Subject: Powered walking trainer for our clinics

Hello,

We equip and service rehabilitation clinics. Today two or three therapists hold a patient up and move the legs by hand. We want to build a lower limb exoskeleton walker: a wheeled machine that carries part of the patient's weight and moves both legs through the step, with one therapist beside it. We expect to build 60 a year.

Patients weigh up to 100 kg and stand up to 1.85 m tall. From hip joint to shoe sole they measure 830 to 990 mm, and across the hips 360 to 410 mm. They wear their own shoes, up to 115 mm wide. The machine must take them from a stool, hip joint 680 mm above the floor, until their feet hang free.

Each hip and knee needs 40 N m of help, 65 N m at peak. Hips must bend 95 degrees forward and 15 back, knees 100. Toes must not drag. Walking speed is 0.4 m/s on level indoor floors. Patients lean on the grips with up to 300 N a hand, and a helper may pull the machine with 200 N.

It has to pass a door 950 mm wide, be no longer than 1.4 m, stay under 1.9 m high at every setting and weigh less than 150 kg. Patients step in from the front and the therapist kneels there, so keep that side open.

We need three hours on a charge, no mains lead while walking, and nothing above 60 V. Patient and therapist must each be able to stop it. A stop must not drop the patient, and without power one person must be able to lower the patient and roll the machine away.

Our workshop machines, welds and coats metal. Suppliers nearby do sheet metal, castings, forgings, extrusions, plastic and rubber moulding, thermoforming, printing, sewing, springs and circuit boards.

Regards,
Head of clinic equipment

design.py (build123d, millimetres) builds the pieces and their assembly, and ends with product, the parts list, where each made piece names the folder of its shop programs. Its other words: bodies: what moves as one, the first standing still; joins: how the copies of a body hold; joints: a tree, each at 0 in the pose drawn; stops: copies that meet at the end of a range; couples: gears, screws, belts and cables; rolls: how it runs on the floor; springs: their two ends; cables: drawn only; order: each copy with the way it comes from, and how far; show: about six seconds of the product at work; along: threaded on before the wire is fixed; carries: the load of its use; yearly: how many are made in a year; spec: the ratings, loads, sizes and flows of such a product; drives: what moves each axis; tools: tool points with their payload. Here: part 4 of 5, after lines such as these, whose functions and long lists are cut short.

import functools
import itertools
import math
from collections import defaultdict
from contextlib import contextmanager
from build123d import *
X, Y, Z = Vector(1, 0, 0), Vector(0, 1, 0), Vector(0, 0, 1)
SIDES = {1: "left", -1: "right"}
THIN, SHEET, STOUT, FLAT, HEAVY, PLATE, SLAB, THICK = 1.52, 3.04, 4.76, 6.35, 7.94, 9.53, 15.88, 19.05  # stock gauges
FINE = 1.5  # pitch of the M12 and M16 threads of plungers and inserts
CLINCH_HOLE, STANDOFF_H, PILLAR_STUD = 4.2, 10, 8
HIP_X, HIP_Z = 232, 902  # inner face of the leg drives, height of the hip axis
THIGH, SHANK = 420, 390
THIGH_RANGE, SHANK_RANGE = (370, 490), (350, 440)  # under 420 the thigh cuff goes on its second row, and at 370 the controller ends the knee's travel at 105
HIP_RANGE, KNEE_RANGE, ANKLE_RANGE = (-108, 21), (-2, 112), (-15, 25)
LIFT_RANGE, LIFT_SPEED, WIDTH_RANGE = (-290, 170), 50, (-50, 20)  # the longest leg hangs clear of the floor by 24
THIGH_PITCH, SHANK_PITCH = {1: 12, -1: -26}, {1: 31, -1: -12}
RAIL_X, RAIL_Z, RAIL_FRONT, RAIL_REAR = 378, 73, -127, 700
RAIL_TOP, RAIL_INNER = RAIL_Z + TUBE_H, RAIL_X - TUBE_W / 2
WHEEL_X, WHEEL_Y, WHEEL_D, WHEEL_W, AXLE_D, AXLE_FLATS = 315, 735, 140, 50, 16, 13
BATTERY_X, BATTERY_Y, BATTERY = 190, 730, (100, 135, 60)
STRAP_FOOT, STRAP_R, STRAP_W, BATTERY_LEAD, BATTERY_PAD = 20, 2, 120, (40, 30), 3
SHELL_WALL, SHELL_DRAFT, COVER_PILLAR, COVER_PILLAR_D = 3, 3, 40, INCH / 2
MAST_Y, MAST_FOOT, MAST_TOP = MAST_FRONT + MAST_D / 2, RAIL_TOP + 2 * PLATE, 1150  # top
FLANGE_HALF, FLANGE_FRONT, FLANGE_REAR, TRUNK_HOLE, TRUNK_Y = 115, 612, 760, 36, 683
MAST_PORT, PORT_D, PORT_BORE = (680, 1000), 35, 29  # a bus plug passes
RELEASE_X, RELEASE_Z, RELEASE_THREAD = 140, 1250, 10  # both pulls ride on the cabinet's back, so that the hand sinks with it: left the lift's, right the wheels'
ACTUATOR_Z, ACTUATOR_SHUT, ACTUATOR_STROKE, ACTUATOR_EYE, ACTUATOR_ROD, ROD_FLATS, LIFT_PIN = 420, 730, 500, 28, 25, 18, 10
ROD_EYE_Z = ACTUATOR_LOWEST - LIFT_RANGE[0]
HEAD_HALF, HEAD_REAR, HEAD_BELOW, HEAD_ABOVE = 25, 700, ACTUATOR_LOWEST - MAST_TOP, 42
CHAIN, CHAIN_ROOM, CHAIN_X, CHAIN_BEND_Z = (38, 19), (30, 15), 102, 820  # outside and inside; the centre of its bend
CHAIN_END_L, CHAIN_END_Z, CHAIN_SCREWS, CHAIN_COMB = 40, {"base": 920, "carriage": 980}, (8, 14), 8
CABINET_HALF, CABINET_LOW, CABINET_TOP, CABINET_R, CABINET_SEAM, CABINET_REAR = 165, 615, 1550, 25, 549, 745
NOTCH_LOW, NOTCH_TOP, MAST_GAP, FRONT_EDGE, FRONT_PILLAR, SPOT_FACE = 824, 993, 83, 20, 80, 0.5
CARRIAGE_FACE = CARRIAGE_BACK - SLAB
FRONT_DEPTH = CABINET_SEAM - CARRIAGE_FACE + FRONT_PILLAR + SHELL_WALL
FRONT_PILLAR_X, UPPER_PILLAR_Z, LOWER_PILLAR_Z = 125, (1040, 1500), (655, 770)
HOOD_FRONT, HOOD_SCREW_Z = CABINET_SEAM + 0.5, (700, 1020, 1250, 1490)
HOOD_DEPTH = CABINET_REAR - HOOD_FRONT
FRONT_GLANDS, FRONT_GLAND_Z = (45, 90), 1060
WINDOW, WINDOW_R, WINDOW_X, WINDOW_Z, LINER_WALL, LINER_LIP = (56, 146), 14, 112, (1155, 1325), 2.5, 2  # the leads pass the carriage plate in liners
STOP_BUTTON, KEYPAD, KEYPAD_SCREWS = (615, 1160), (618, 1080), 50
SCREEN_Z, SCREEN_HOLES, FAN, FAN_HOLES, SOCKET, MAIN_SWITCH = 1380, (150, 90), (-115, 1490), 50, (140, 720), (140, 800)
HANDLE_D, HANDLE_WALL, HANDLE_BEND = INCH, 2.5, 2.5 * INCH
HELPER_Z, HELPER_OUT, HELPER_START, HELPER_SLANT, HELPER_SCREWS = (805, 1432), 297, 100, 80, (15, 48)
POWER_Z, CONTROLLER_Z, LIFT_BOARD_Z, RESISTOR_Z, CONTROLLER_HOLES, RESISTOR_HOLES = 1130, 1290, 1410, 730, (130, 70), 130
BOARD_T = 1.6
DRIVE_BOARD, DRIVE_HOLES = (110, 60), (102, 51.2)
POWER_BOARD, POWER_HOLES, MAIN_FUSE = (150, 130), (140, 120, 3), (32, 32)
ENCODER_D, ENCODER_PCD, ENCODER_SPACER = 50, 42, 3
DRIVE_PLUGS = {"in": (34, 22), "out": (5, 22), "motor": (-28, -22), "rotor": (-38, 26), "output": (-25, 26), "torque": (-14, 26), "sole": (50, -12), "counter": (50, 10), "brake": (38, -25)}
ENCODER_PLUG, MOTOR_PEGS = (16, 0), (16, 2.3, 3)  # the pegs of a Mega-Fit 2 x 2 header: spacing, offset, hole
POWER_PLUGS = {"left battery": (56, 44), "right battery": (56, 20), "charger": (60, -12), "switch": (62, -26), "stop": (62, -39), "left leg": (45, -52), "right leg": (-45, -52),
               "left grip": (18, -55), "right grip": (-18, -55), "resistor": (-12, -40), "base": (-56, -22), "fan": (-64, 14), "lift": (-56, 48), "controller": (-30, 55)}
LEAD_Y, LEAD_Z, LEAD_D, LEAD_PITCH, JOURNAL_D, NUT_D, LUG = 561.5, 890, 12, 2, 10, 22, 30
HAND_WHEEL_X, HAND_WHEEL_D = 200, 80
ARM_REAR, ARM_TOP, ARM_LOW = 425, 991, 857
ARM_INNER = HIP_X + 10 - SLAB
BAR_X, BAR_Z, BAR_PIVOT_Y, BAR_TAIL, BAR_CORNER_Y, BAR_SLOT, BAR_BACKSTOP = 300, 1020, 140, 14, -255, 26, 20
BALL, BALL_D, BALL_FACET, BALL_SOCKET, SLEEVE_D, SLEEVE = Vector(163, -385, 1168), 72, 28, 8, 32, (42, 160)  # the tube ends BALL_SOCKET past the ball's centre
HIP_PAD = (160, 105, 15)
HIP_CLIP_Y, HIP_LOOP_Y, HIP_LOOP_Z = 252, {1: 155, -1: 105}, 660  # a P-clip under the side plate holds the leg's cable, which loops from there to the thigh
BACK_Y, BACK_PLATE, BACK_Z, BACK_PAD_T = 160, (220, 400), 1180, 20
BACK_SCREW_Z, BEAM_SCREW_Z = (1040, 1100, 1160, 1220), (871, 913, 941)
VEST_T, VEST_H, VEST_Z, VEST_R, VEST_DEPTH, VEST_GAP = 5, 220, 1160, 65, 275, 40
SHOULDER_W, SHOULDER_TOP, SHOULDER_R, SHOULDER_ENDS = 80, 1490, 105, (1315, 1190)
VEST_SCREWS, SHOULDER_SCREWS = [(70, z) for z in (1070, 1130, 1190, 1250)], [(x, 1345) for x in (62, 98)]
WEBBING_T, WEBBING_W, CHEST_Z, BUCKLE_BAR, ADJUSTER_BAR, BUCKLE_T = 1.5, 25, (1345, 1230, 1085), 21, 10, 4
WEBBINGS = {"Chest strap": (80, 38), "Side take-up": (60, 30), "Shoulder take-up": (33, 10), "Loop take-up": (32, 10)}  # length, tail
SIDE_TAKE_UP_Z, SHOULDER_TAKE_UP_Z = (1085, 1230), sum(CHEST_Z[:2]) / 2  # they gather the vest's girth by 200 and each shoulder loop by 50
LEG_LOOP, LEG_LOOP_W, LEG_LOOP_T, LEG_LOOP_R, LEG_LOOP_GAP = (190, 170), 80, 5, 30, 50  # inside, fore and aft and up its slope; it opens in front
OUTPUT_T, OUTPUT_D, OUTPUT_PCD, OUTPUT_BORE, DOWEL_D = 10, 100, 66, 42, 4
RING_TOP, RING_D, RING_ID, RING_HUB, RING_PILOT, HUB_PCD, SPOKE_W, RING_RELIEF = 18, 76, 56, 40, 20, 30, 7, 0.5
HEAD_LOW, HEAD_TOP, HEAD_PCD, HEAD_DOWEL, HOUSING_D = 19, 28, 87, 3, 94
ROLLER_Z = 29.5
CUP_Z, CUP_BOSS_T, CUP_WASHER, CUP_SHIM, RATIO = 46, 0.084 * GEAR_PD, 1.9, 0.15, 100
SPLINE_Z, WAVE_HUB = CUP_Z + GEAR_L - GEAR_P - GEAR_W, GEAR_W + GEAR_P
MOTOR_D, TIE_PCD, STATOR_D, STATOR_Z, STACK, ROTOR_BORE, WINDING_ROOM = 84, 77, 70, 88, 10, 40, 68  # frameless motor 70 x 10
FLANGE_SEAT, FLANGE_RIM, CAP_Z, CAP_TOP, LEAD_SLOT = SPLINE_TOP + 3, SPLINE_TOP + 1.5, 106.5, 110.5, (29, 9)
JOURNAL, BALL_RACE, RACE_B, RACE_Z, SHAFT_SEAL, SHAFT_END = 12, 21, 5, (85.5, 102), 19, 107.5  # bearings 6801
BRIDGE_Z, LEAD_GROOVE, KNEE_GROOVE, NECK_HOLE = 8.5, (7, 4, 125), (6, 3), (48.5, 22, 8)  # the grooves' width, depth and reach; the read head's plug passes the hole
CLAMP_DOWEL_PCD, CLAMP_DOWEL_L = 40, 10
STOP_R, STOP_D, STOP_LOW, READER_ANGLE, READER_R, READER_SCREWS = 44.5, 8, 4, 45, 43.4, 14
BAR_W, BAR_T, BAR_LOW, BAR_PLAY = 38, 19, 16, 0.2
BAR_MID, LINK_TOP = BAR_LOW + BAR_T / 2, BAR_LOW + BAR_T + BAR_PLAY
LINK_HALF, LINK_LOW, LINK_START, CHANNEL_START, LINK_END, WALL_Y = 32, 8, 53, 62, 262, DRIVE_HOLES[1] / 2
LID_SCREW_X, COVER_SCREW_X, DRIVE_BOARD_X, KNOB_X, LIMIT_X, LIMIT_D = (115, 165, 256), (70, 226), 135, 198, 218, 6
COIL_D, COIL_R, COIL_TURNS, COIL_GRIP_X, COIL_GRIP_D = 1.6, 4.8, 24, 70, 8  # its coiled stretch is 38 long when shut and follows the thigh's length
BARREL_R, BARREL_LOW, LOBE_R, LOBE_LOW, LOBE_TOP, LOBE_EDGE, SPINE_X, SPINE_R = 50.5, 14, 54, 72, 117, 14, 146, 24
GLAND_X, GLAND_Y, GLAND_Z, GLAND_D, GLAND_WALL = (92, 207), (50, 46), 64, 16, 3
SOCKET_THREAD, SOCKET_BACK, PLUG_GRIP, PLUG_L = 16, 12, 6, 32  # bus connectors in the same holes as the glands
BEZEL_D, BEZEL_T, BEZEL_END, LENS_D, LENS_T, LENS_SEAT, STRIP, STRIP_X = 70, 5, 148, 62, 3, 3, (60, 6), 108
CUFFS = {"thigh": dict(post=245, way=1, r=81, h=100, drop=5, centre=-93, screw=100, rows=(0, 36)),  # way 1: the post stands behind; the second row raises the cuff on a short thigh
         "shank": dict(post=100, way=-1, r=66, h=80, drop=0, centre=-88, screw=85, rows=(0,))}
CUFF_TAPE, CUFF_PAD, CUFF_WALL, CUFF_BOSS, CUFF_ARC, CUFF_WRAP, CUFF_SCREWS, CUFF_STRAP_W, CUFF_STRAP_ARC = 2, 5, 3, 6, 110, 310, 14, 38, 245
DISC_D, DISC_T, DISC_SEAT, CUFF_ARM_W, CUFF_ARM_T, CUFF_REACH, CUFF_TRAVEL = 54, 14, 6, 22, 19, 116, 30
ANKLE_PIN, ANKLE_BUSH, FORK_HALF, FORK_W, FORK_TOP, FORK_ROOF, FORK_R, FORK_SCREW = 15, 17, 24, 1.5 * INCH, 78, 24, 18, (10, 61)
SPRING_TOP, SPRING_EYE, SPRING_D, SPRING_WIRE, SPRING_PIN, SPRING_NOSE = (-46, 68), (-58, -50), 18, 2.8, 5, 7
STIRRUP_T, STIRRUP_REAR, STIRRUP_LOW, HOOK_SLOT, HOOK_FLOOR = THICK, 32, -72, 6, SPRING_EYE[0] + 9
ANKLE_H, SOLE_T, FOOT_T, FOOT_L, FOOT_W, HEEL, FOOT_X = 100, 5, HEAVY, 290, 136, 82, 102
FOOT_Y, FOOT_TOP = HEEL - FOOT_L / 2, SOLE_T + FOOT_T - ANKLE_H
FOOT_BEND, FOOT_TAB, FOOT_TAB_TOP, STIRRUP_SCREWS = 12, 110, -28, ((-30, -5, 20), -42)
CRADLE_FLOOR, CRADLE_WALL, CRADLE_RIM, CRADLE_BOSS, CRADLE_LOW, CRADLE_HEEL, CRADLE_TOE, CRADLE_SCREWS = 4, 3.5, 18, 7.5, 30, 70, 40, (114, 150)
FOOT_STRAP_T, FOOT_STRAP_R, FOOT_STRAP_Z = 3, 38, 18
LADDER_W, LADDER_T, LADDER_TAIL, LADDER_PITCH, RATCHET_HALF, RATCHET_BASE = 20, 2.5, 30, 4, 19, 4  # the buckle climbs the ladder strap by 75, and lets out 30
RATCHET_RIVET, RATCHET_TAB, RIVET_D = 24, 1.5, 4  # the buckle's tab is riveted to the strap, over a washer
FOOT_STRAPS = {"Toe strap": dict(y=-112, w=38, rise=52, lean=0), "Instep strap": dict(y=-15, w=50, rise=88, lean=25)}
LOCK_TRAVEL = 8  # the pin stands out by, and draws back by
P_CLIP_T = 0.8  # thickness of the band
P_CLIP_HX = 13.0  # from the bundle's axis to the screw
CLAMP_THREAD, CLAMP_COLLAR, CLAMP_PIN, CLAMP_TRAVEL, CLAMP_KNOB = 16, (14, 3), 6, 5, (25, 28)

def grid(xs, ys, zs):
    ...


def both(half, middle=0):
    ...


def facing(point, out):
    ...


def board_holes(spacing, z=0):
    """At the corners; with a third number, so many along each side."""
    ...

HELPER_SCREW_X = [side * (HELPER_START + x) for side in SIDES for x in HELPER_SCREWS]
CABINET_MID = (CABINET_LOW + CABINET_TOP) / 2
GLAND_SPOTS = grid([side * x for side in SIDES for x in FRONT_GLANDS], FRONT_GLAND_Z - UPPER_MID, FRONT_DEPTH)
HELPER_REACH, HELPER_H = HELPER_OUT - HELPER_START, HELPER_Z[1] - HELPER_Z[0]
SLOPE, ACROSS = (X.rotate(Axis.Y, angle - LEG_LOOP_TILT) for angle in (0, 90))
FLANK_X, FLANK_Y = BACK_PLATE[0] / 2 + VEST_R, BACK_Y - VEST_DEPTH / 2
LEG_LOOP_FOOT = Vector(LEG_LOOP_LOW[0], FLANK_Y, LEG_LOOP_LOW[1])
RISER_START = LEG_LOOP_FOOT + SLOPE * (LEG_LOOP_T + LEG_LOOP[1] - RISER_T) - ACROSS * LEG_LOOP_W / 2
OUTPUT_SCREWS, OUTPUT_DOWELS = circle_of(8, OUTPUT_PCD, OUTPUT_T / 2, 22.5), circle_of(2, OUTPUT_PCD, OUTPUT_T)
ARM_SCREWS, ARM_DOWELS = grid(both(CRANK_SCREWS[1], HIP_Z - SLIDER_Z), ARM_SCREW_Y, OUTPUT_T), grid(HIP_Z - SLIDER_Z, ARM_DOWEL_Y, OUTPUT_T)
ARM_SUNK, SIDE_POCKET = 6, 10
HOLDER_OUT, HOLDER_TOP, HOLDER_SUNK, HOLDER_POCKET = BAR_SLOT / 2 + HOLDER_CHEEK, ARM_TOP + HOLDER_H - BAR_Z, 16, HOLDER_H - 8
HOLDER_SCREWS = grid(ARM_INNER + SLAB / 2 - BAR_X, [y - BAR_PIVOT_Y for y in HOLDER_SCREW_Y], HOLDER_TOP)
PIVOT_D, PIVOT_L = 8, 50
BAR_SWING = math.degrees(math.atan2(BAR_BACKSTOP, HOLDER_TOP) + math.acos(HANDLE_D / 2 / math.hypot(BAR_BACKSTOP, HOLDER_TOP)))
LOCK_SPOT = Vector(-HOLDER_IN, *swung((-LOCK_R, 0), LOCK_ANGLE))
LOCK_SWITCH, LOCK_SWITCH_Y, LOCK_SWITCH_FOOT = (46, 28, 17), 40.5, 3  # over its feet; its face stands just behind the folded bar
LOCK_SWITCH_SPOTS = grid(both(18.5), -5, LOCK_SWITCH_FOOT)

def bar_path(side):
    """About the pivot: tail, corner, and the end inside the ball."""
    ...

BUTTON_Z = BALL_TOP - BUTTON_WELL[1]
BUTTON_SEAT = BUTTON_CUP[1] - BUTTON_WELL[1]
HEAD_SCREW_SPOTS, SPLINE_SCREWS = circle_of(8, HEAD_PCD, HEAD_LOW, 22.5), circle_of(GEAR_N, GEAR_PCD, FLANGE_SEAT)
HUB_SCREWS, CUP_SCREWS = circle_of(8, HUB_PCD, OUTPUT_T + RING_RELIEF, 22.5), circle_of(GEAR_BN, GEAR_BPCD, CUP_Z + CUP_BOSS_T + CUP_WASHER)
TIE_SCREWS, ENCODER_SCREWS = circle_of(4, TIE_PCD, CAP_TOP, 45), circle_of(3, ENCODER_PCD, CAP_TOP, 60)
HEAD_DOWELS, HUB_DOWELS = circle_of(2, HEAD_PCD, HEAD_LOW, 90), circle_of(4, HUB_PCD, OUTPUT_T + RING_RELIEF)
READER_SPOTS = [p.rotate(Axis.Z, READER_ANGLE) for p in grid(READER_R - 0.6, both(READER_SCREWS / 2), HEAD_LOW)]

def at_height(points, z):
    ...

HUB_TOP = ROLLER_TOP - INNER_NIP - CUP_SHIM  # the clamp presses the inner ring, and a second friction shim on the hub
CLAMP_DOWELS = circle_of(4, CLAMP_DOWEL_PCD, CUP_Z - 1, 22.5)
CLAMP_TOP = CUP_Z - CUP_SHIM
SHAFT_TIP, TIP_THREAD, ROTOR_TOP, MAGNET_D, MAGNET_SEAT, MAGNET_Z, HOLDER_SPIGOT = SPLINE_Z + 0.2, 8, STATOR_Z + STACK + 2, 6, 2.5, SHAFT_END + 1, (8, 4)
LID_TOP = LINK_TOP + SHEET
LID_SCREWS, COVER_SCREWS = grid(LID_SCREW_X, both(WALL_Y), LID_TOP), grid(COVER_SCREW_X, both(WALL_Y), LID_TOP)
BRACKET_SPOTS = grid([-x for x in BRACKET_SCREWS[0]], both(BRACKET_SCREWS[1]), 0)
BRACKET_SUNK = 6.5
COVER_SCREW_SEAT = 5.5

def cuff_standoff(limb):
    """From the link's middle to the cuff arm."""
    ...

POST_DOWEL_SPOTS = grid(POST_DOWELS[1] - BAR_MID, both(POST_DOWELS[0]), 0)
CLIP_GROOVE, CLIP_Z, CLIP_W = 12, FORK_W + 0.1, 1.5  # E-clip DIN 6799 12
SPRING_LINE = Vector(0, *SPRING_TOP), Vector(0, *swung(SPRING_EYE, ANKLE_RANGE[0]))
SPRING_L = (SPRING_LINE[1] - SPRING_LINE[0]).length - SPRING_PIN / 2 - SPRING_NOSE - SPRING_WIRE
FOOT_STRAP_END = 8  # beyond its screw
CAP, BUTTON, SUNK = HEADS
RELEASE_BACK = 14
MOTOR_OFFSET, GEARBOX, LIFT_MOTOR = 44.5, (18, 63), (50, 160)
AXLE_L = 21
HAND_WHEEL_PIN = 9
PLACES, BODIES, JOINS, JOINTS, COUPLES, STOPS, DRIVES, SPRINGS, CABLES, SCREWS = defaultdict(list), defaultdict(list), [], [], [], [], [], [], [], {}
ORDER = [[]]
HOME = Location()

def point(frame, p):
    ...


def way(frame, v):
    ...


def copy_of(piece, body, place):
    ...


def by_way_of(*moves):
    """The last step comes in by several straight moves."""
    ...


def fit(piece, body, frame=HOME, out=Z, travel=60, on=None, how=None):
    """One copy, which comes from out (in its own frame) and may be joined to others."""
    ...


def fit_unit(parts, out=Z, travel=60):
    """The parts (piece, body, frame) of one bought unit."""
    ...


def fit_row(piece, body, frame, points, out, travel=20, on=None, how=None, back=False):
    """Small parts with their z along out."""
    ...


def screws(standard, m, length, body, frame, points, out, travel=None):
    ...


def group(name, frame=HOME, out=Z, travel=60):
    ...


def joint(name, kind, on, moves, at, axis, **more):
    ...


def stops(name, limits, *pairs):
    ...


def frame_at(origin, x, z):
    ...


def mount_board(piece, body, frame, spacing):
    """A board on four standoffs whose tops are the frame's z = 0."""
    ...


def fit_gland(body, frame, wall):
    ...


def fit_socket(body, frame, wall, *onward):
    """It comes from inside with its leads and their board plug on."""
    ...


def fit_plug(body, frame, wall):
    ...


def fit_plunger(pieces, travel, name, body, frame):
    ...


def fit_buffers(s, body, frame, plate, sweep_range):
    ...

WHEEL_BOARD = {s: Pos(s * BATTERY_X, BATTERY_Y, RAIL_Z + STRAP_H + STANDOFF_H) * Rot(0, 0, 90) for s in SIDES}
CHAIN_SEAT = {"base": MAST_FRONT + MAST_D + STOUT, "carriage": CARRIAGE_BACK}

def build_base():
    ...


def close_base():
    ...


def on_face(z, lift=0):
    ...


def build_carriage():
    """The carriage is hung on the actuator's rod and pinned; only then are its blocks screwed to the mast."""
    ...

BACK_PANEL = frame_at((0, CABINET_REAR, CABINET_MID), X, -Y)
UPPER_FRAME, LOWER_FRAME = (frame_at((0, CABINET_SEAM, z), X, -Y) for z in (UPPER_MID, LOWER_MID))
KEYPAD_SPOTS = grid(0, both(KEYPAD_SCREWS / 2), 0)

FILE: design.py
def build_cabinet():
    body = "carriage"
    for piece, z, spacing in (("Power board", POWER_Z, POWER_HOLES), ("Drive board", LIFT_BOARD_Z, DRIVE_HOLES)):
        fit_row("Board pillar", body, on_face(z), board_holes(spacing), Z, 10)
        mount_board(piece, body, on_face(z, STANDOFF_H), spacing)
    for piece, z, holes in (("Controller", CONTROLLER_Z, board_holes(CONTROLLER_HOLES, 2)), ("Brake resistor", RESISTOR_Z, grid(both(RESISTOR_HOLES / 2), 0, 2))):
        fit(piece, body, on_face(z))
        screws(CAP, 4, 12, body, on_face(z), holes, Z)
    wheel = frame_at((HAND_WHEEL_X, LEAD_Y, LEAD_Z), Z, X)
    hub = fit("Hand wheel", "hand wheel", wheel, travel=30)
    fit("Wheel pin", "hand wheel", wheel * facing((0, 10, HAND_WHEEL_PIN), Y), travel=25, on=[hub, "Lead screw-1"], how="press")
    for s in SIDES:
        root = Pos(s * HELPER_START, CARRIAGE_FACE - HANDLE_D / 2, HELPER_Z[0]) * Rot(0, 0, 90 - 90 * s)
        with group(f"{SIDES[s]} helper handle", root, X, 100):
            tube = fit("Helper handle", body, root)
            for z in (0, HELPER_H):
                fit("Handle plug", body, root * frame_at(Z * z, -Z, X), -Z, 65, tube, "glue")
    screws(CAP, 6, 40, body, HOME, grid(HELPER_SCREW_X, CARRIAGE_FACE - HANDLE_D, HELPER_Z), -Y)
    with group("hood", out=Y, travel=HOOD_DEPTH + 20):
        hood = fit("Hood", body, Pos(0, HOOD_FRONT, CABINET_LOW))
        fit("Hood back", body, BACK_PANEL, -Z, 20, hood, "weld")
        screen, fan = BACK_PANEL * Pos(0, SCREEN_Z - CABINET_MID, 0) * Rot(0, 180, 0), BACK_PANEL * Pos(FAN[0], FAN[1] - CABINET_MID, THIN)
        keypad = frame_at((CABINET_HALF, *KEYPAD), Y, X)
        for piece, frame, holes in (("Touch screen", screen, board_holes(SCREEN_HOLES)), ("Fan", fan, board_holes((FAN_HOLES, FAN_HOLES))), ("Lift keypad", keypad, KEYPAD_SPOTS)):
            fit(piece, body, frame, travel=30)
            screws(BUTTON, 4, 10, body, frame, at_height(holes, -THIN), -Z)
        for piece, frame in (("Stop button", facing((CABINET_HALF, *STOP_BUTTON), X)), ("Charging socket", facing((SOCKET[0], CABINET_REAR, SOCKET[1]), Y)), ("Main switch", facing((MAIN_SWITCH[0], CABINET_REAR, MAIN_SWITCH[1]), Y))):
            fit(piece, body, frame)
            fit("Panel nut", body, frame * Pos(0, 0, -THIN - 5), -Z, 50)
        for s, piece in zip(SIDES, ("Release pull", "Wheel release")):
            pull = frame_at((s * RELEASE_X, CABINET_REAR, RELEASE_Z), X, Y)
            fit(piece, body, pull, travel=20)
            fit("Pull nut", body, pull * Pos(0, 0, -THIN - 5), -Z, 20)
    for s in SIDES:
        screws(BUTTON, 5, 10, body, HOME, grid(s * CABINET_HALF, CARRIAGE_FACE + SLAB / 2, HOOD_SCREW_Z), X * s)
    fit_row("Front pillar", body, HOME, grid(both(FRONT_PILLAR_X), CARRIAGE_FACE, UPPER_PILLAR_Z + LOWER_PILLAR_Z), -Y, 12)
    with group("upper front", out=-Y):
        fit("Upper front", body, UPPER_FRAME)
        for spot in GLAND_SPOTS:
            for put in (fit_socket, fit_plug) if abs(spot.X) == FRONT_GLANDS[0] else (fit_gland,):
                put(body, UPPER_FRAME * Pos(spot - Z * SPOT_FACE), SHELL_WALL - SPOT_FACE)
    fit("Lower front", body, LOWER_FRAME)
    screws(BUTTON, 4, 10, body, HOME, grid(both(FRONT_PILLAR_X), CABINET_SEAM - FRONT_DEPTH + SPOT_FACE, UPPER_PILLAR_Z + LOWER_PILLAR_Z), -Y)


def link_frame(s, origin, pitch):
    return Pos(s * HIP_X, origin.Y, origin.Z) * Rot(pitch, 0, 0) * frame_at((0, 0, 0), -Z, X * s)


HIP = {s: link_frame(s, Z * HIP_Z, 0) for s in SIDES}
THIGH_FRAME = {s: link_frame(s, Z * HIP_Z, THIGH_PITCH[s]) for s in SIDES}
KNEE = {s: THIGH_FRAME[s] * Pos(THIGH, 0, 0) for s in SIDES}
SHANK_FRAME = {s: link_frame(s, KNEE[s].position, SHANK_PITCH[s]) for s in SIDES}
ANKLE = {s: Pos(point(SHANK_FRAME[s], (SHANK, 0, BAR_MID))) * Rot(SHANK_PITCH[s], 0, 0) for s in SIDES}
FOOT = {s: ANKLE[s] * Rot(ANKLE_RANGE[0], 0, 0) for s in SIDES}
CRADLE = {s: FOOT[s] * Pos(-s * FOOT_X, FOOT_Y, FOOT_TOP) for s in SIDES}
LINK_BOARD, ENCODER_BOARD = Pos(DRIVE_BOARD_X, 0, LINK_TOP + STANDOFF_H), Pos(0, 0, CAP_TOP + ENCODER_SPACER)


def build_drive(name, upper, body, out_frame, frame):
    """The housing rides on the link (body); hub, flexspline and torque ring stand still with the upper member."""
    rotor = f"{name} rotor"
    fit("Gear housing", body, frame)
    with group(f"{name} output", frame, -Z):
        hub = fit("Output hub", upper, out_frame)
        fit_row("Clamp dowel", upper, out_frame, [p - Z * CLAMP_DOWEL_L for p in CLAMP_DOWELS], Z, 10, hub, "press")
        fit_unit([("Output bearing inner", upper, out_frame * Pos(0, 0, ROLLER_Z)), ("Output bearing outer", body, frame * Pos(0, 0, ROLLER_Z))], travel=20)
        fit("Friction shim", upper, out_frame * Pos(0, 0, HUB_TOP), travel=8)
        fit("Hub clamp", upper, out_frame, travel=10)
        fit("Friction shim", upper, out_frame * Pos(0, 0, CLAMP_TOP), travel=8)
        cup = fit("Flexspline", upper, out_frame * Pos(0, 0, SPLINE_Z), travel=10)
        fit("Cup washer", upper, out_frame * Pos(0, 0, CUP_Z + CUP_BOSS_T), travel=30)
        screws(CAP, 3, 16, upper, out_frame, CUP_SCREWS, Z)
    with group(f"{name} link", frame, -Z, 30):
        link = fit("Link", body, frame)
        fit("Output seal", body, frame * Pos(0, 0, HEAD_LOW + 2), -Z, 10, link, "press")
        fit_row("Head dowel", body, frame, HEAD_DOWELS, Z, 12, link, "press")
        limit, = screws(BUTTON, LIMIT_D, 12, body, frame, [(LIMIT_X, 0, LINK_LOW)], -Z)
    screws(CAP, 3, 16, body, frame, HEAD_SCREW_SPOTS, -Z)
    fit("Circular spline", body, frame * Pos(0, 0, SPLINE_Z), travel=12)
    with group(f"{name} motor", frame, Z, 20):
        flange = fit("Motor flange", body, frame)
        lower = fit_unit([("Rotor bearing outer", body, frame * Pos(0, 0, RACE_Z[0])), ("Rotor bearing inner", rotor, frame * Pos(0, 0, RACE_Z[0]))], travel=8)
        with group(rotor, frame, Z, 30):  # pressed in by its collar, while a tube through the empty seal seat backs the lower inner ring
            shaft = fit("Rotor shaft", rotor, frame)
            rear = fit_unit([("Rotor bearing outer", body, frame * Pos(0, 0, RACE_Z[1])), ("Rotor bearing inner", rotor, frame * Pos(0, 0, RACE_Z[1]))], travel=12)
            magnets = fit("Motor rotor", rotor, frame, -Z, 40, shaft, "glue")
            fit("Key", rotor, frame, Y, 5, shaft, "press")
            holder = fit("Magnet holder", rotor, frame, Z, 8, shaft, "glue")
            fit("Encoder magnet", rotor, frame * Pos(0, 0, MAGNET_Z), Z, 5, holder, "glue")
        fit("Rotor seal", body, frame * Pos(0, 0, RACE_Z[0] - 4.5), -Z, 20, flange, "press")  # over a fitting sleeve that covers the key
        wave = fit("Wave generator", rotor, frame * Pos(0, 0, SPLINE_Z), -Z, 15)
        fit("End washer", rotor, frame * Pos(0, 0, SPLINE_Z - 1.5), -Z, 5)
        screws(BUTTON, 3, 8, rotor, frame, [(0, 0, SPLINE_Z - 1.5)], -Z)
    screws(CAP, 3, 16, body, frame, SPLINE_SCREWS, Z)
    with group(f"{name} stator", frame, Z, 40):
        housing = fit("Motor housing", body, frame)
        stator = fit("Motor stator", body, frame, Z, 30, housing, "glue")
    fit("Preload washer", body, frame * Pos(0, 0, RACE_Z[1] + RACE_B), travel=6)
    fit("End cap", body, frame, travel=12)
    JOINS.extend([[lower[0], flange, "press"], [lower[1], shaft, "press"], [rear[1], shaft, "press"]])
    screws(CAP, 3, 40, body, frame, TIE_SCREWS, Z)
    fit_row("Board spacer", body, frame, ENCODER_SCREWS, Z, 5)
    fit("Encoder board", body, frame * ENCODER_BOARD, travel=10)
    screws(CAP, 3, 10, body, frame, at_height(ENCODER_SCREWS, CAP_TOP + ENCODER_SPACER + BOARD_T), Z)
    with group(f"{name} torque ring", frame, -Z, 25):
        ring = fit("Torque ring", upper, out_frame)
        fit("Output encoder ring", upper, out_frame, Z, 12, ring, "glue")
        fit("Gauge bridge", upper, out_frame * Pos(0, 0, BRIDGE_Z), -Z, 8, ring, "glue")  # its amplifier; the foil gauges on the spokes are left out
        fit_row("Output dowel", upper, out_frame, at_height(OUTPUT_DOWELS, RING_TOP), -Z, 10, ring, "press")
        fit_row("Output dowel", upper, out_frame, HUB_DOWELS, Z, 10, ring, "press")
    screws(CAP, 4, 16, upper, out_frame, HUB_SCREWS, -Z)
    fit("Output read head", body, frame, -Z, 20)
    screws(CAP, 3, 12, body, frame, at_height(READER_SPOTS, HEAD_LOW - 5), -Z)
    joint(rotor, "hinge", body, rotor, frame.position, X)
    COUPLES.append({"follows": rotor, "drive": name, "ratio": RATIO, "between": [wave, cup], "unit": True})
    DRIVES.append({"joint": name, "by": [stator, magnets], "rated": 40, "peak": 65, "speed": 150 if "knee" in name else 120, "brake": False})
    return limit


def build_cuff(limb, s, body, frame):
    cuff, title = CUFFS[limb], limb.capitalize()
    out, reach = Y * s * cuff["way"], cuff_standoff(limb)
    leg, post = frame * frame_at((cuff["post"], 0, cuff["centre"]), out, X), Vector(cuff["post"], 0, BAR_MID)

    def wrapped(start, radius):
        return leg * Pos(0, 0, cuff["drop"]) * Rot(0, 0, start - 90) * Rot(90, 0, 0) * Pos(0, 0, -radius)

    seat = frame * frame_at(post + out * LINK_HALF, Z, out)
    fit("Thread insert", body, seat, travel=15)
    with group(f"{body} cuff post", seat, Z, 30):
        pillar = fit(f"{title} cuff post", body, seat)
        fit_row("Post dowel", body, seat, [p + Z * 7 for p in POST_DOWEL_SPOTS], -Z, 10, pillar, "press")
    with group(f"{body} cuff", frame, -Z, 180):
        shell = fit(f"{title} cuff shell", body, leg)
        fit_row("Insert M5", body, leg, grid(reach, both(CUFF_SCREWS), cuff["rows"]), X, 10, shell, "press")
        band = fit(f"{title} cuff band", body, wrapped(CUFF_WRAP / 2, cuff["r"] + CUFF_PAD), Y, 110, shell, "glue")
        fit(f"{title} cuff strap", body, wrapped(180 + CUFF_STRAP_ARC / 2, cuff["r"] + CUFF_PAD + CUFF_TAPE), Y, 80, band, "sew")  # sewn at one end, hook-and-loop at the other
        fit("Cuff arm", body, frame * frame_at(Vector(cuff["post"], 0, cuff["centre"]) + out * reach, Z, out), travel=10)
        screws(BUTTON, 5, 25, body, leg, grid(reach + CUFF_ARM_T, both(CUFF_SCREWS), 0), X)
    fit("Cuff disc", body, frame * facing(post + out * (reach + CUFF_ARM_T), out), travel=10)
    screws(CAP, 8, cuff["screw"], body, frame, [post + out * (reach + CUFF_ARM_T + DISC_SEAT)], out)


def build_limb(limb, s, name, upper, out_frame, frame, length, limits):
    side = SIDES[s]
    body, hand = f"{side} {limb}", side.capitalize()
    with group(body, frame, Z, 30):
        limit = build_drive(name, upper, body, out_frame, frame)
        bar = fit(f"{limb.capitalize()} bar", f"{body} bar", frame * Pos(length, 0, BAR_LOW), travel=40)
        clamp, tip = f"{body} clamp", frame * facing((KNOB_X, s * BAR_W / 2, BAR_MID), Y * s)
        joint(clamp, "screw", body, clamp, tip.position, way(tip, Z), pitch=FINE, range=[0, 360 * math.ceil(CLAMP_THREAD / FINE)], comes_out=True)
        knob = fit_plunger(("Clamp body", "Clamp knob"), CLAMP_TRAVEL, f"{body} knob", clamp, tip)
        with group(f"{body} lid", frame, Z, 30):
            lid = fit("Link lid", body, frame)
            fit_row("Clinch standoff", body, frame * LINK_BOARD, board_holes(DRIVE_HOLES, -STANDOFF_H), Z, 12, lid, "press", back=True)
            if limb == "thigh":
                fit("Cord grip", body, frame * Pos(COIL_GRIP_X, COIL_R, LID_TOP), Z, 6, lid, "press")
        screws(BUTTON, 5, 12, body, frame, LID_SCREWS, Z)
        mount_board("Drive board", body, frame * LINK_BOARD, DRIVE_HOLES)
        with group(f"{body} cover", frame, Z, 120):
            cover = fit(f"{hand} outer cover", body, frame)
            fit_row("Insert M4", body, frame, COVER_SCREWS, -Z, 8, cover, "glue")
            upper_hole, lower_hole = (frame * facing((x, s * y, GLAND_Z), Y * s) for x, y in zip(GLAND_X, GLAND_Y))
            for hole in (upper_hole, lower_hole):
                if hole is lower_hole and limb == "shank":
                    fit_gland(body, hole, GLAND_WALL)
                else:
                    fit_socket(body, hole, GLAND_WALL, way(frame, -Z * GLAND_Z))
                    fit_plug(body, hole, GLAND_WALL)
            bezel = fit("Bezel", body, frame * Pos(0, 0, LOBE_TOP), Z, 10, cover, "glue")
            fit("Cap lens", body, frame * Pos(0, 0, LOBE_TOP + LENS_SEAT), Z, 10, bezel, "glue")
            fit("Strip lens", body, frame * Pos(STRIP_X, 0, LOBE_TOP + LENS_SEAT - 1.5), Z, 10, bezel, "glue")
        fit(f"{hand} {limb} inner cover", body, frame, -Z, 45)
        screws(CAP, 4, 40, body, frame, at_height(COVER_SCREWS, COVER_SCREW_SEAT), -Z)
        if limb == "thigh":
            bracket = fit(f"{hand} knee bracket", f"{body} bar", KNEE[s], -Z, 20)
            fit_buffers(s, f"{body} bar", KNEE[s], bracket, KNEE_RANGE)
            screws(CAP, 6, 25, f"{body} bar", KNEE[s], at_height(BRACKET_SPOTS, BRACKET_SUNK), -Z)
    screws(CAP, 5, 12, upper, out_frame, OUTPUT_SCREWS, -Z)
    by_way_of(way(out_frame, -Z * 60), [0, -600, 0])
    build_cuff(limb, s, body, frame)
    travel = [limit_length - length for limit_length in limits]
    joint(f"{body} length", "slide", body, f"{body} bar", point(frame, (KNOB_X, 0, BAR_MID)), way(frame, X), range=travel, holds_by=[knob, bar],
          after={"lift": LIFT_RANGE[1], clamp: 180, f"{body} knob": CLAMP_TRAVEL})
    stops(f"{body} length", travel, [bar, limit], [bar, limit])

def build_foot(s):
    side, ankle = SIDES[s], ANKLE[s]
    bar, body, cradle = f"{side} shank bar", f"{side} foot", CRADLE[s]
    fork = fit("Ankle fork", bar, ankle, -Z, 40)
    screws(CAP, 6, 50, bar, ankle, grid(s * FORK_W / 2, both(FORK_SCREW[0]), FORK_SCREW[1]), X * s)
    fit_row("Lock nut M6", bar, ankle, grid(-s * FORK_W / 2, both(FORK_SCREW[0]), FORK_SCREW[1]), -X * s, 10)
    fit("Upper spring pin", bar, ankle * facing((18, *SPRING_TOP), X), Z, 42, fork, "press")
    with group(body, ankle, -Z, 45):
        stirrup = fit("Stirrup", body, FOOT[s] * frame_at((0, 0, 0), Y, X))
        for out in (X, -X):
            fit("Ankle bush", body, FOOT[s] * facing(out * STIRRUP_T / 2, out), Z, 10, stirrup, "press")
        fit("Lower spring pin", body, FOOT[s] * facing((9, *SPRING_EYE), X), Z, 24, stirrup, "press")
        plate = fit(f"{side.capitalize()} foot plate", body, cradle * Pos(0, 0, -FOOT_T) * Rot(0, 0, 90 - 90 * s), -X, 20)
        screws(BUTTON, 8, 20, body, FOOT[s], grid(-s * (STIRRUP_T / 2 + FOOT_T), *STIRRUP_SCREWS), -X * s)
        fit("Sole", body, cradle * Pos(0, 0, -FOOT_T - SOLE_T), -Z, 10, plate, "glue")
        fit("Sensing insole", body, cradle, Z, 10, plate, "glue")
        with group(f"{side} cradle", cradle, Z, 20):
            shoe = fit("Foot cradle", body, cradle)
            for name, strap in FOOT_STRAPS.items():
                arch = cradle * Pos(0, strap["y"] - FOOT_Y, FOOT_STRAP_Z) * Rot(strap["lean"], 0, 0) * Rot(0, 0, 90 - 90 * s)
                for piece, out, t in ((name, -X, FOOT_STRAP_T), (f"{name} ladder", X, LADDER_T)):
                    fit_row("Insert M4", body, arch, [out * FOOT_W / 2], out, 8, shoe, "press")
                    fit(piece, body, arch * frame_at(out * (FOOT_W / 2 + t) - Z * FOOT_STRAP_END, Z, -out), -Z, 100)
                    fit_row("Strap washer", body, arch, [out * (FOOT_W / 2 + t)], out, 4)
                    screws(BUTTON, 4, 10, body, arch, [out * (FOOT_W / 2 + t + 1)], out)
                    if piece == name:
                        buckle = arch * Pos(0, 0, strap["rise"] + FOOT_STRAP_T)
                        fit(f"{name} buckle", body, buckle, Z, 20)
                        fit_row("Strap washer", body, buckle, [(-RATCHET_RIVET, 0, -FOOT_STRAP_T)], -Z, 4)
                        fit_row("Buckle rivet", body, buckle, [(-RATCHET_RIVET, 0, RATCHET_TAB)], Z, 10)
        screws(SUNK, 4, 10, body, cradle, board_holes(CRADLE_SCREWS, CRADLE_FLOOR), Z)
    fit("Ankle pin", bar, ankle * facing((s * FORK_W / 2, 0, 0), -X * s), -Z, 48)
    fit("Ankle clip", bar, ankle * frame_at((s * (FORK_W / 2 - CLIP_Z - 0.1), 0, 0), Z, -X * s), -X, 20)
    top, eye = SPRING_LINE
    coil = ankle * frame_at(top + (eye - top).normalized() * (SPRING_PIN + SPRING_WIRE) / 2, X, eye - top)
    SPRINGS.append({"copy": fit("Ankle spring", bar, coil, -Y, 40), "from": [bar, point(coil, Z * 0)], "to": [body, point(coil, Z * SPRING_L)]})
    swing = [0, ANKLE_RANGE[1] - ANKLE_RANGE[0]]
    joint(f"{side} ankle", "hinge", bar, body, ankle.position, X, range=swing, after={"lift": LIFT_RANGE[1], f"{side} hip": -35 - THIGH_PITCH[s]})
    stops(f"{side} ankle", swing, [stirrup, fork], [stirrup, fork])


PIVOT = {s: Pos(s * BAR_X, BAR_PIVOT_Y, BAR_Z) for s in SIDES}


def grip_frame(s):
    _, corner, end = bar_path(s)
    along = (end - corner).normalized()
    return PIVOT[s] * frame_at(end - along * BALL_SOCKET, -Y + along * along.Y, along)


def build_side(s):
    side = SIDES[s]
    arm, hand, handlebar = f"{side} hip arm", side.capitalize(), f"{side} handlebar"
    plate = fit(f"{hand} side plate", arm, HIP[s], travel=20)
    fit_buffers(s, arm, HIP[s], plate, HIP_RANGE)
    fit_row("Arm dowel", arm, HIP[s], [(p.X, s * p.Y, p.Z - 24) for p in ARM_DOWELS], Z, 30, plate, "press")
    screws(CAP, 8, 25, arm, HIP[s], [(p.X, s * p.Y, p.Z - ARM_SUNK) for p in ARM_SCREWS], Z)
    clip = frame_at((s * (ARM_INNER + SLAB / 2), HIP_CLIP_Y, ARM_LOW), Y, -Z)
    fit_unit([("Cable clip", arm, clip), ("Clip liner", arm, clip)], travel=20)
    screws(CAP, 5, 10, arm, clip, [(P_CLIP_HX, 0, 2 * P_CLIP_T + 0.2)], Z)
    holder = fit(f"{hand} bar holder", arm, PIVOT[s], travel=20)
    screws(CAP, 8, 50, arm, PIVOT[s], [(s * p.X, p.Y, p.Z - HOLDER_SUNK) for p in HOLDER_SCREWS], Z)
    switch = PIVOT[s] * Pos(0, LOCK_SWITCH_Y, HOLDER_TOP)
    fit("Lock switch", arm, switch, travel=20)
    screws(CAP, 3, 10, arm, switch, LOCK_SWITCH_SPOTS, Z)
    hip, knee = THIGH_PITCH[s], SHANK_PITCH[s] - THIGH_PITCH[s]
    joint(f"{side} hip", "hinge", arm, f"{side} thigh", HIP[s].position, X, range=[a - hip for a in HIP_RANGE], after={handlebar: BAR_SWING})
    build_limb("thigh", s, f"{side} hip", arm, HIP[s], THIGH_FRAME[s], THIGH, THIGH_RANGE)
    joint(f"{side} knee", "hinge", f"{side} thigh bar", f"{side} shank", KNEE[s].position, X, range=[a - knee for a in KNEE_RANGE], after={"lift": LIFT_RANGE[1], f"{side} hip": -45 - hip})
    build_limb("shank", s, f"{side} knee", f"{side} thigh bar", KNEE[s], SHANK_FRAME[s], SHANK, SHANK_RANGE)
    build_foot(s)
    fit("Hip pad", arm, HIP[s] * Pos(-12, s * 35, OUTPUT_T - SLAB - HIP_PAD[2]), -Z, 20, plate, "glue")  # on hook-and-loop tape, since it hides the hip's screws
    with group(handlebar, out=-Y, travel=120):
        tube, grip = fit(f"{hand} handlebar", handlebar, PIVOT[s]), grip_frame(s)
        sector = fit("Lock sector", handlebar, PIVOT[s] * frame_at((-s * (HANDLE_D + STOUT) / 2 - STOUT / 2, 0, 0), -Y, X), -Z * s, 20, tube, "weld")
        fit("Tube liner", handlebar, PIVOT[s] * facing(Y * BAR_TAIL, Y), Z, 10, tube, "press")
        reach = (bar_path(s)[2] - bar_path(s)[1]).length - BALL_SOCKET
        fit("Grip sleeve", handlebar, grip * Pos(0, 0, SLEEVE[0] - reach), Z, reach, tube, "glue")
        ball = fit("Grip ball", handlebar, grip, Z, 45, tube, "glue")
        fit("Grip button", handlebar, grip * Pos(0, 0, BUTTON_Z), Z, 25, ball, "glue")
    fit("Pivot screw", arm, PIVOT[s] * facing(X * s * HOLDER_OUT, X * s), travel=PIVOT_L + 15)
    lock = f"{side} bar lock"
    pin = fit_plunger(("Lock body", "Lock plunger"), LOCK_TRAVEL, lock, arm, PIVOT[s] * facing((s * LOCK_SPOT.X, LOCK_SPOT.Y, LOCK_SPOT.Z), -X * s))
    joint(handlebar, "hinge", arm, handlebar, PIVOT[s].position, -X, range=[0, BAR_SWING], holds_by=[pin, sector], after={lock: LOCK_TRAVEL})
    stops(handlebar, (0, BAR_SWING), [tube, holder], [tube, holder])


def fit_belt(name, webbing, buckle, bar, frame, panels):
    """A buckle over the cloth's face, z = 0, and a strap each way along x that is sewn to its panel."""
    with group(name, frame, Z, 10):
        fit(buckle, "carriage", frame * Pos(0, 0, WEBBING_T))
        for s, panel in zip(SIDES, panels):
            strap = copy_of(webbing, "carriage", frame * frame_at((s * (bar + WEBBINGS[webbing][0]), 0, 0), -X * s, Z))
            ORDER[-1].append({"put": [strap], "in_place": "threaded"})
            JOINS.append([strap, panel, "sew"])


def fit_leg_loop(s, vest):
    foot, start, slope, across = (Vector(s * v.X, v.Y, v.Z) for v in (LEG_LOOP_FOOT, RISER_START, SLOPE, ACROSS))
    opening = foot + slope * (LEG_LOOP_T + LEG_LOOP[1] / 2) - Y * (LEG_LOOP_T + LEG_LOOP[0] / 2)
    riser = fit("Riser", "carriage", frame_at(start, across, slope), on=vest, how="sew")
    by_way_of([-s * 20, 0, 0], [0, 0, -300])
    loop = copy_of("Leg loop", "carriage", frame_at(opening + slope * LEG_LOOP_GAP / 2, slope, Y))
    ORDER[-1].append({"put": [loop], "in_place": "threaded"})
    JOINS.append([loop, riser, "sew"])
    fit_belt(f"{SIDES[s]} loop take-up", "Loop take-up", "Chest buckle", BUCKLE_BAR, frame_at(opening, slope, -Y), [loop] * 2)


VEST_BUTTON = frame_at((78, BACK_Y - VEST_DEPTH - VEST_T, 1145), X, -Y)


def build_vest():
    body, back = "carriage", frame_at((0, BACK_Y, BACK_Z), X, -Y)
    with group("vest", out=-Y, travel=30):
        plate, panels = fit("Back plate", body, back), {}
        for s in SIDES:
            half = fit("Vest half", body, frame_at((s * VEST_GAP, BACK_Y + VEST_T, VEST_Z), X * s, -Y), X, 90)
            strap = fit("Shoulder strap", body, frame_at((s * (VEST_GAP + SHOULDER_W / 2), BACK_Y + VEST_T, SHOULDER_ENDS[0]), Z, -Y), X, 100, half, "sew")
            fit("Vest bar", body, frame_at((s * VEST_SCREWS[0][0], BACK_Y + VEST_T, VEST_Z), X, Y), travel=10)
            screws(BUTTON, 5, 16, body, HOME, [(s * x, BACK_Y + VEST_T + STOUT, z) for x, z in VEST_SCREWS], Y)
            spots = [Vector(s * x, BACK_Y + VEST_T, z) for x, z in SHOULDER_SCREWS]
            fit_row("Large washer", body, HOME, spots, Y, 5)
            screws(BUTTON, 5, 12, body, HOME, [p + Y for p in spots], Y)
            panels[s] = half, strap
        front = BACK_Y - VEST_DEPTH - VEST_T
        for k, z in enumerate(CHEST_Z, 1):
            layer = z > SHOULDER_ENDS[1]
            fit_belt(f"chest belt {k}", "Chest strap", "Chest buckle", BUCKLE_BAR, frame_at((0, front - VEST_T * layer, z), X, -Y), [panels[s][layer] for s in SIDES])
        for s, (half, strap) in panels.items():
            over = frame_at((s * (VEST_GAP + SHOULDER_W / 2), front - VEST_T, SHOULDER_TAKE_UP_Z), Z, -Y)
            fit_belt(f"{SIDES[s]} shoulder take-up", "Shoulder take-up", "Strap adjuster", ADJUSTER_BAR, over, [strap] * 2)
            for k, z in enumerate(SIDE_TAKE_UP_Z, 1):
                flank = frame_at((s * (FLANK_X + VEST_T), FLANK_Y, z), Y, X * s)
                fit_belt(f"{SIDES[s]} side take-up {k}", "Side take-up", "Strap adjuster", ADJUSTER_BAR, flank, [half] * 2)
            fit_leg_loop(s, half)
        cup = fit("Button cup", body, VEST_BUTTON, travel=30, on=panels[1][0], how="glue")
        fit("Grip button", body, VEST_BUTTON * Pos(0, 0, BUTTON_SEAT), Z, 25, cup, "glue")
        fit("Back pad", body, back * Pos(0, 0, FLAT), -Y, BACK_PLATE[1], plate, "glue")
    screws(BUTTON, 8, 20, body, back, grid(0, [z - BACK_Z for z in BACK_SCREW_Z], FLAT), Z)


build_base()
build_carriage()
build_cabinet()
for leg_side in SIDES:
    build_side(leg_side)
build_vest()
close_base()


# ---------------------------------------------------------------- cables
#
# Rails. Battery: two packs of 25.2 V 14 Ah in parallel (706 Wh), each with a 40 A fuse of its own, and 30 A on the power board; the socket charges them at 29.4 V, 7 A.
#   Drive rail: 21 to 29.4 V, through two stop relays in series, then a fuse for each branch: 20 A a leg, 15 A base, 15 A lift, 10 A chopper.
#   A bridge draws only its duty's share of the motor current (2 A at stall), and the controller holds the sum of all seven under 25 A.
#   Each phase current is read at 60 mV/A about mid-rail (13 mA or 0.1 N m a count); at 16 A a comparator shuts the bridge off.
#   Logic rail: 21 to 29.4 V, 3 A, through the key switch and its own fuse. Each board makes 12 V 0.5 A from it, with a converter that takes 72 V;
#   a drive board makes 5 V and 3.3 V from that. A bus cable carries both rails and CAN, the drive rail on three contacts of 9 A.
# CAN: each leg, the base and the lift is a line with a controller channel of its own, ended by 120 ohm on the power board and by the jumper
#   on its last drive board. Every drive board runs from a crystal.
# Stop circuit, 12 V: both grip buttons, the vest's button (in series with the left grip's, crimped at its plug), the brake resistor's cut-out and the stop button feed the two stop relays and a third that holds the loop shut. When one opens,
#   all three drop and stay out until the key is turned on to its sprung reset position. Lift and wheel brakes close, the leg loops carry the patient, and the lower
#   switches short the leg motors, which damps the legs. The controller reads loop and rail; it closes one relay, precharges through a PTC, then closes the other.
# Without power, the red pull on the cabinet frees the lift's brake, and the patient sinks on its lowering brake; the black T-handle frees both wheels.
# Hip motor (9 A, 12 A peak, contacts of 23 A), rotor encoder, output encoder, and the knee's torque bridge: the thigh's drive board, fed by the leg's bus cable.
# Knee motor (9 A, 12 A peak), rotor encoder, output encoder, insole: the shank's drive board, fed by the knee loop. Hip torque bridge: controller.
# Hub motors (9 A peak), their Hall sensors (counter plug) and brakes (0.4 A): a drive board on each battery strap, fed by the base bus through the mast.
# Lift actuator (11 A peak), its Hall sensors (counter plug), absolute height and both limit switches (sole plug) and brake (0.4 A): the drive board in the cabinet.
#   The limit switches open 3 before each stop. The lift follows the step, so that the load pin shows the set share of the patient's weight.
# Load pin, keypad, touch screen and both lock switches: controller. Controller, fan (12 V) and brake resistor (6.6 A chopper, on at 30.8 V, off at 30.1 V): power board.
# Each gland's sealing insert, which has a hole for every lead and grips it, is drawn as one bore

def cable(d, *stretches, bend=15):
    """A lead along a polyline, its corners rounded by up to bend diameters. A stretch is (body, frame, corner, corner, ...)."""
    bodies, corners = zip(*[(body, (frame * Pos(Vector(p))).position) for body, frame, *points in stretches for p in points])
    runs = [b - a for a, b in zip(corners, corners[1:])]
    ways = [run.normalized() for run in runs]
    turns = [0, *[math.tan(math.radians(a.get_angle(b)) / 2) for a, b in zip(ways, ways[1:])], 0]
    through = [(bodies[0], corners[0], ways[0])]
    for k in (k for k in range(1, len(runs)) if turns[k] > 1e-6):
        reach = turns[k] * min(bend * d, runs[k - 1].length / (turns[k - 1] + turns[k]), runs[k].length / (turns[k] + turns[k + 1]))
        through += [(bodies[k], corners[k] - ways[k - 1] * reach, ways[k - 1]), (bodies[k], corners[k] + ways[k] * reach, ways[k])]
    through.append((bodies[-1], corners[-1], ways[-1]))
    through = [spot for spot, after in zip(through, through[1:]) if (after[1] - spot[1]).length > 1] + through[-1:]
    CABLES.append({"d": d, "finish": "black rubber", "through": [[body, point(HOME, p), way(HOME, v)] for body, p, v in through]})


BIG_PLUG, SMALL_PLUG, LEAD_PLANE = 14, 6, 520
BUS_D, LOOP_D, PIGTAIL_D, PULL_D = 7, 9, 3.5, 4  # a socket's pigtail is single wires side by side
PLUG_TIP = SOCKET_THREAD - PLUG_GRIP + PLUG_L  # from the wall's inner face


def plug(plugs, name, *heights):
    return [(*plugs[name], z) for z in heights]


def from_power(name, *corners, height=BIG_PLUG, depth=LEAD_PLANE):
    """Out of a plug of the power board, and on through corners of the carriage."""
    x, z = POWER_PLUGS[name][0], POWER_PLUGS[name][1] + POWER_Z
    return "carriage", HOME, (x, CARRIAGE_FACE - STANDOFF_H - height, z), (x, depth, z), *corners


def through_window(name, x, rear):
    z = POWER_PLUGS[name][1] + POWER_Z
    return from_power(name, (x, LEAD_PLANE, z), (x, rear, z))


CHAIN_Y = {body: seat + CHAIN[1] / 2 for body, seat in CHAIN_SEAT.items()}
CHAIN_LOW = CHAIN_BEND_Z - (CHAIN_Y["base"] - CHAIN_Y["carriage"]) / 2


def in_chain(x, ends=CHAIN_END_L):
    """Down from the moving end, round the bend and up to the fixed end."""
    moving, fixed = (grid(x, CHAIN_Y[body], (CHAIN_END_Z[body] + ends, CHAIN_LOW)) for body in ("carriage", "base"))
    return ("carriage", HOME, *moving), ("base", HOME, *fixed[::-1])


def into_mast(x, port, inside):
    """Through the chain in the lane at x, and on through the bushing; port: how far off its middle."""
    y, z = MAST_PORT[0] + port[0], MAST_PORT[1] + port[1]
    return *in_chain(x), ("base", HOME, (x, CHAIN_Y["base"], z), (x, y, z), (inside, y, z))


def from_pull(s, lane):
    x = s * RELEASE_X
    return "carriage", HOME, *grid(x, (CABINET_REAR - RELEASE_BACK, 680), RELEASE_Z), (lane, 640, RELEASE_Z - 15), (lane, CHAIN_Y["carriage"], RELEASE_Z - 50)


def down_the_mast(x, lane):
    return "base", HOME, (x, 703, 800), (x, 703, ACTUATOR_Z - 70), (lane, TRUNK_Y, 220), (lane, TRUNK_Y, 100), (lane, 785, 100)


def wire_base():
    for x in both(CHAIN_X):  # the links of each chain are drawn as one strand of their height
        cable(CHAIN[1], *in_chain(x, 0))
    for (s, side), x, port, inside in zip(SIDES.items(), (98, 106), (4, -4), (50, 58)):
        lead = BATTERY_Y + BATTERY_LEAD[0], RAIL_Z + BATTERY_LEAD[1]
        cable(BUS_D, through_window(f"{side} battery", x, CHAIN_Y["carriage"]), *into_mast(x, (port, 0), inside), down_the_mast(inside, 9 * s),
              ("base", HOME, (s * 80, 785, 100), (s * 115, *lead), (s * (BATTERY_X - BATTERY[0] / 2), *lead)))
        axle = RAIL_INNER - PLATE + AXLE_L
        for name, d, height, shift in (("motor", 4, BIG_PLUG, 0), ("counter", 3, SMALL_PLUG, 4), ("brake", 3, SMALL_PLUG, -4)):
            over = point(WHEEL_BOARD[s], (*DRIVE_PLUGS[name], height + 3 * d))
            cable(d, ("base", HOME, (s * axle, WHEEL_Y + shift, WHEEL_D / 2), (s * 395, WHEEL_Y + shift, WHEEL_D / 2), (s * 395, WHEEL_Y + 3 * shift, over[2])),
                  ("base", WHEEL_BOARD[s], *plug(DRIVE_PLUGS, name, height + 3 * d, height)))
        lane = 4 * s
        cable(PULL_D, from_pull(-1, -114.5), *into_mast(-114.5, (2 * s, -6), 2 * s - 54),
              ("base", HOME, *grid(2 * s - 62, 703, (800, ACTUATOR_Z - 70)), (lane, 671, 220), (lane, 671, 88), (lane, 778, 88), (s * 100, 778, 88), (s * 100, 690, 112),
               (s * 124, 668, 122), (s * 130, 650, 148), (s * 408, 650, 148), (s * 408, WHEEL_Y, 110), (s * 408, WHEEL_Y, WHEEL_D / 2 + 5), (s * axle, WHEEL_Y, WHEEL_D / 2 + 5)))
    motor_top = ACTUATOR_Z + GEARBOX[1] + LIFT_MOTOR[1]
    cable(PULL_D, from_pull(1, 113), *into_mast(113, (0, 8), 40), ("base", HOME, (35, 700, 900), (-35, 700, 800), *grid(-35, 685, (motor_top + 80, motor_top))))
    inlet, onward = (point(WHEEL_BOARD[-1], (*DRIVE_PLUGS[name], BIG_PLUG)) for name in ("in", "out"))
    far = point(WHEEL_BOARD[1], (*DRIVE_PLUGS["in"], BIG_PLUG))
    cable(BUS_D, from_power("base", *grid(-91, (LEAD_PLANE, CHAIN_Y["carriage"]), WINDOW_Z[0])), *into_mast(-91, (4, 0), -46), down_the_mast(-46, 0),
          ("base", HOME, (0, 790, 166), (-140, 790, 166), (-180, inlet[1], 166), inlet))
    cable(BUS_D, ("base", HOME, onward, (-180, onward[1], 168), (100, onward[1], 168), (140, far[1], 168), far))
    for name, d, height, lane, window, port in (("motor", 6, BIG_PLUG, -98, 1350, (-4, 0)), ("counter", 3, SMALL_PLUG, -103, 1385, (4, 7)), ("sole", 3, SMALL_PLUG, -106.5, 1375, (0, 7)),
                                                ("brake", 3, SMALL_PLUG, -110, 1365, (-4, 7))):  # to the actuator
        x, z = DRIVE_PLUGS[name][0], LIFT_BOARD_Z + DRIVE_PLUGS[name][1]
        motor = (port[0] - MOTOR_OFFSET, MAST_Y + port[1])
        cable(d, ("carriage", on_face(LIFT_BOARD_Z, STANDOFF_H), (*DRIVE_PLUGS[name], height)), ("carriage", HOME, (x, LEAD_PLANE, z), *grid(lane, (LEAD_PLANE, CHAIN_Y["carriage"]), window)),
              *into_mast(lane, port, motor[0]), ("base", HOME, (*motor, 800), (*motor, motor_top)))


def wire_cabinet():
    body, low, top, side = "carriage", CONTROLLER_Z - 46, CONTROLLER_Z + 46, CARRIAGE_FACE - 18
    inlet = (DRIVE_PLUGS["in"][0], LEAD_PLANE, LIFT_BOARD_Z + DRIVE_PLUGS["in"][1])
    cable(BUS_D, from_power("lift", inlet), (body, on_face(LIFT_BOARD_Z, STANDOFF_H), (*DRIVE_PLUGS["in"], BIG_PLUG)))
    x = POWER_PLUGS["controller"][0]
    cable(5, from_power("controller", (x, 535, 1210), (x, side, 1225), (x, side, low), depth=535))
    cable(3, through_window("fan", -132, 690), (body, HOME, (-132, 690, FAN[1] + 22), (-137, CABINET_REAR - THIN - 25, FAN[1] + 22)))
    cable(5, from_power("resistor", *grid(-128, (LEAD_PLANE, 606), POWER_Z - 8)), (body, HOME, *grid(-128, (606, 565), RESISTOR_Z - 12), (-57, 565, RESISTOR_Z - 12)))
    cable(5, through_window("charger", 127, 650), (body, HOME, (130, 650, SOCKET[1]), (SOCKET[0], 690, SOCKET[1]), (SOCKET[0], CABINET_REAR - 22, SOCKET[1])))
    cable(4, from_power("switch", *grid(133, (LEAD_PLANE, 640), POWER_Z - 20)), (body, HOME, (138, 640, MAIN_SWITCH[1]), (MAIN_SWITCH[0], 680, MAIN_SWITCH[1]), (MAIN_SWITCH[0], CABINET_REAR - 40, MAIN_SWITCH[1])))
    cable(4, from_power("stop", *grid(91, (LEAD_PLANE, STOP_BUTTON[0]), POWER_Z - 20), (91, *STOP_BUTTON), (CABINET_HALF - 47, *STOP_BUTTON)))
    for x, corners in ((40, [(100, 630, SCREEN_Z), (90, 725, SCREEN_Z), (0, 725, SCREEN_Z), (0, CABINET_REAR, SCREEN_Z)]),
                       (25, [(100, 650, SCREEN_Z), (60, 730, SCREEN_Z + 40), (0, 730, ROD_EYE_Z - 40), (0, 730, ROD_EYE_Z), (0, HEAD_REAR + 16, ROD_EYE_Z)]),
                       (10, [(100, 645, SCREEN_Z), (145, 640, SCREEN_Z - 80), (145, 640, KEYPAD[1] + 40), (145, *KEYPAD), (CABINET_HALF, *KEYPAD)])):
        cable(4, (body, HOME, (x, side, top), (x, side, top + 24), (100, side - 10, SCREEN_Z - 10), *corners))


def wire_drive(body, frame):
    board, end = frame * LINK_BOARD, CAP_TOP + 2.1
    cable(2.2, (body, frame, (LEAD_SLOT[0], 0, STATOR_Z + STACK + 5), (LEAD_SLOT[0], 0, end), (52, 0, end), (85, -12, 90)), (body, board, *plug(DRIVE_PLUGS, "motor", 32, BIG_PLUG)))  # three wires side by side
    cable(1.2, (body, frame * ENCODER_BOARD, (ENCODER_PLUG[0] + 2, 0, 3), (25, 0, 3), (28, 2, -1), (52, 8, -1)), (body, frame, (80, 18, 90)), (body, board, *plug(DRIVE_PLUGS, "rotor", 28, SMALL_PLUG)))  # flat
    head = Vector(READER_R, -10, HEAD_LOW - 4).rotate(Axis.Z, READER_ANGLE)
    cable(2, (body, frame, head, (NECK_HOLE[0] - 1, NECK_HOLE[1], HEAD_LOW - 4), (*NECK_HOLE[:2], 44), (70, 8, 70)), (body, board, *plug(DRIVE_PLUGS, "output", 26, SMALL_PLUG)))
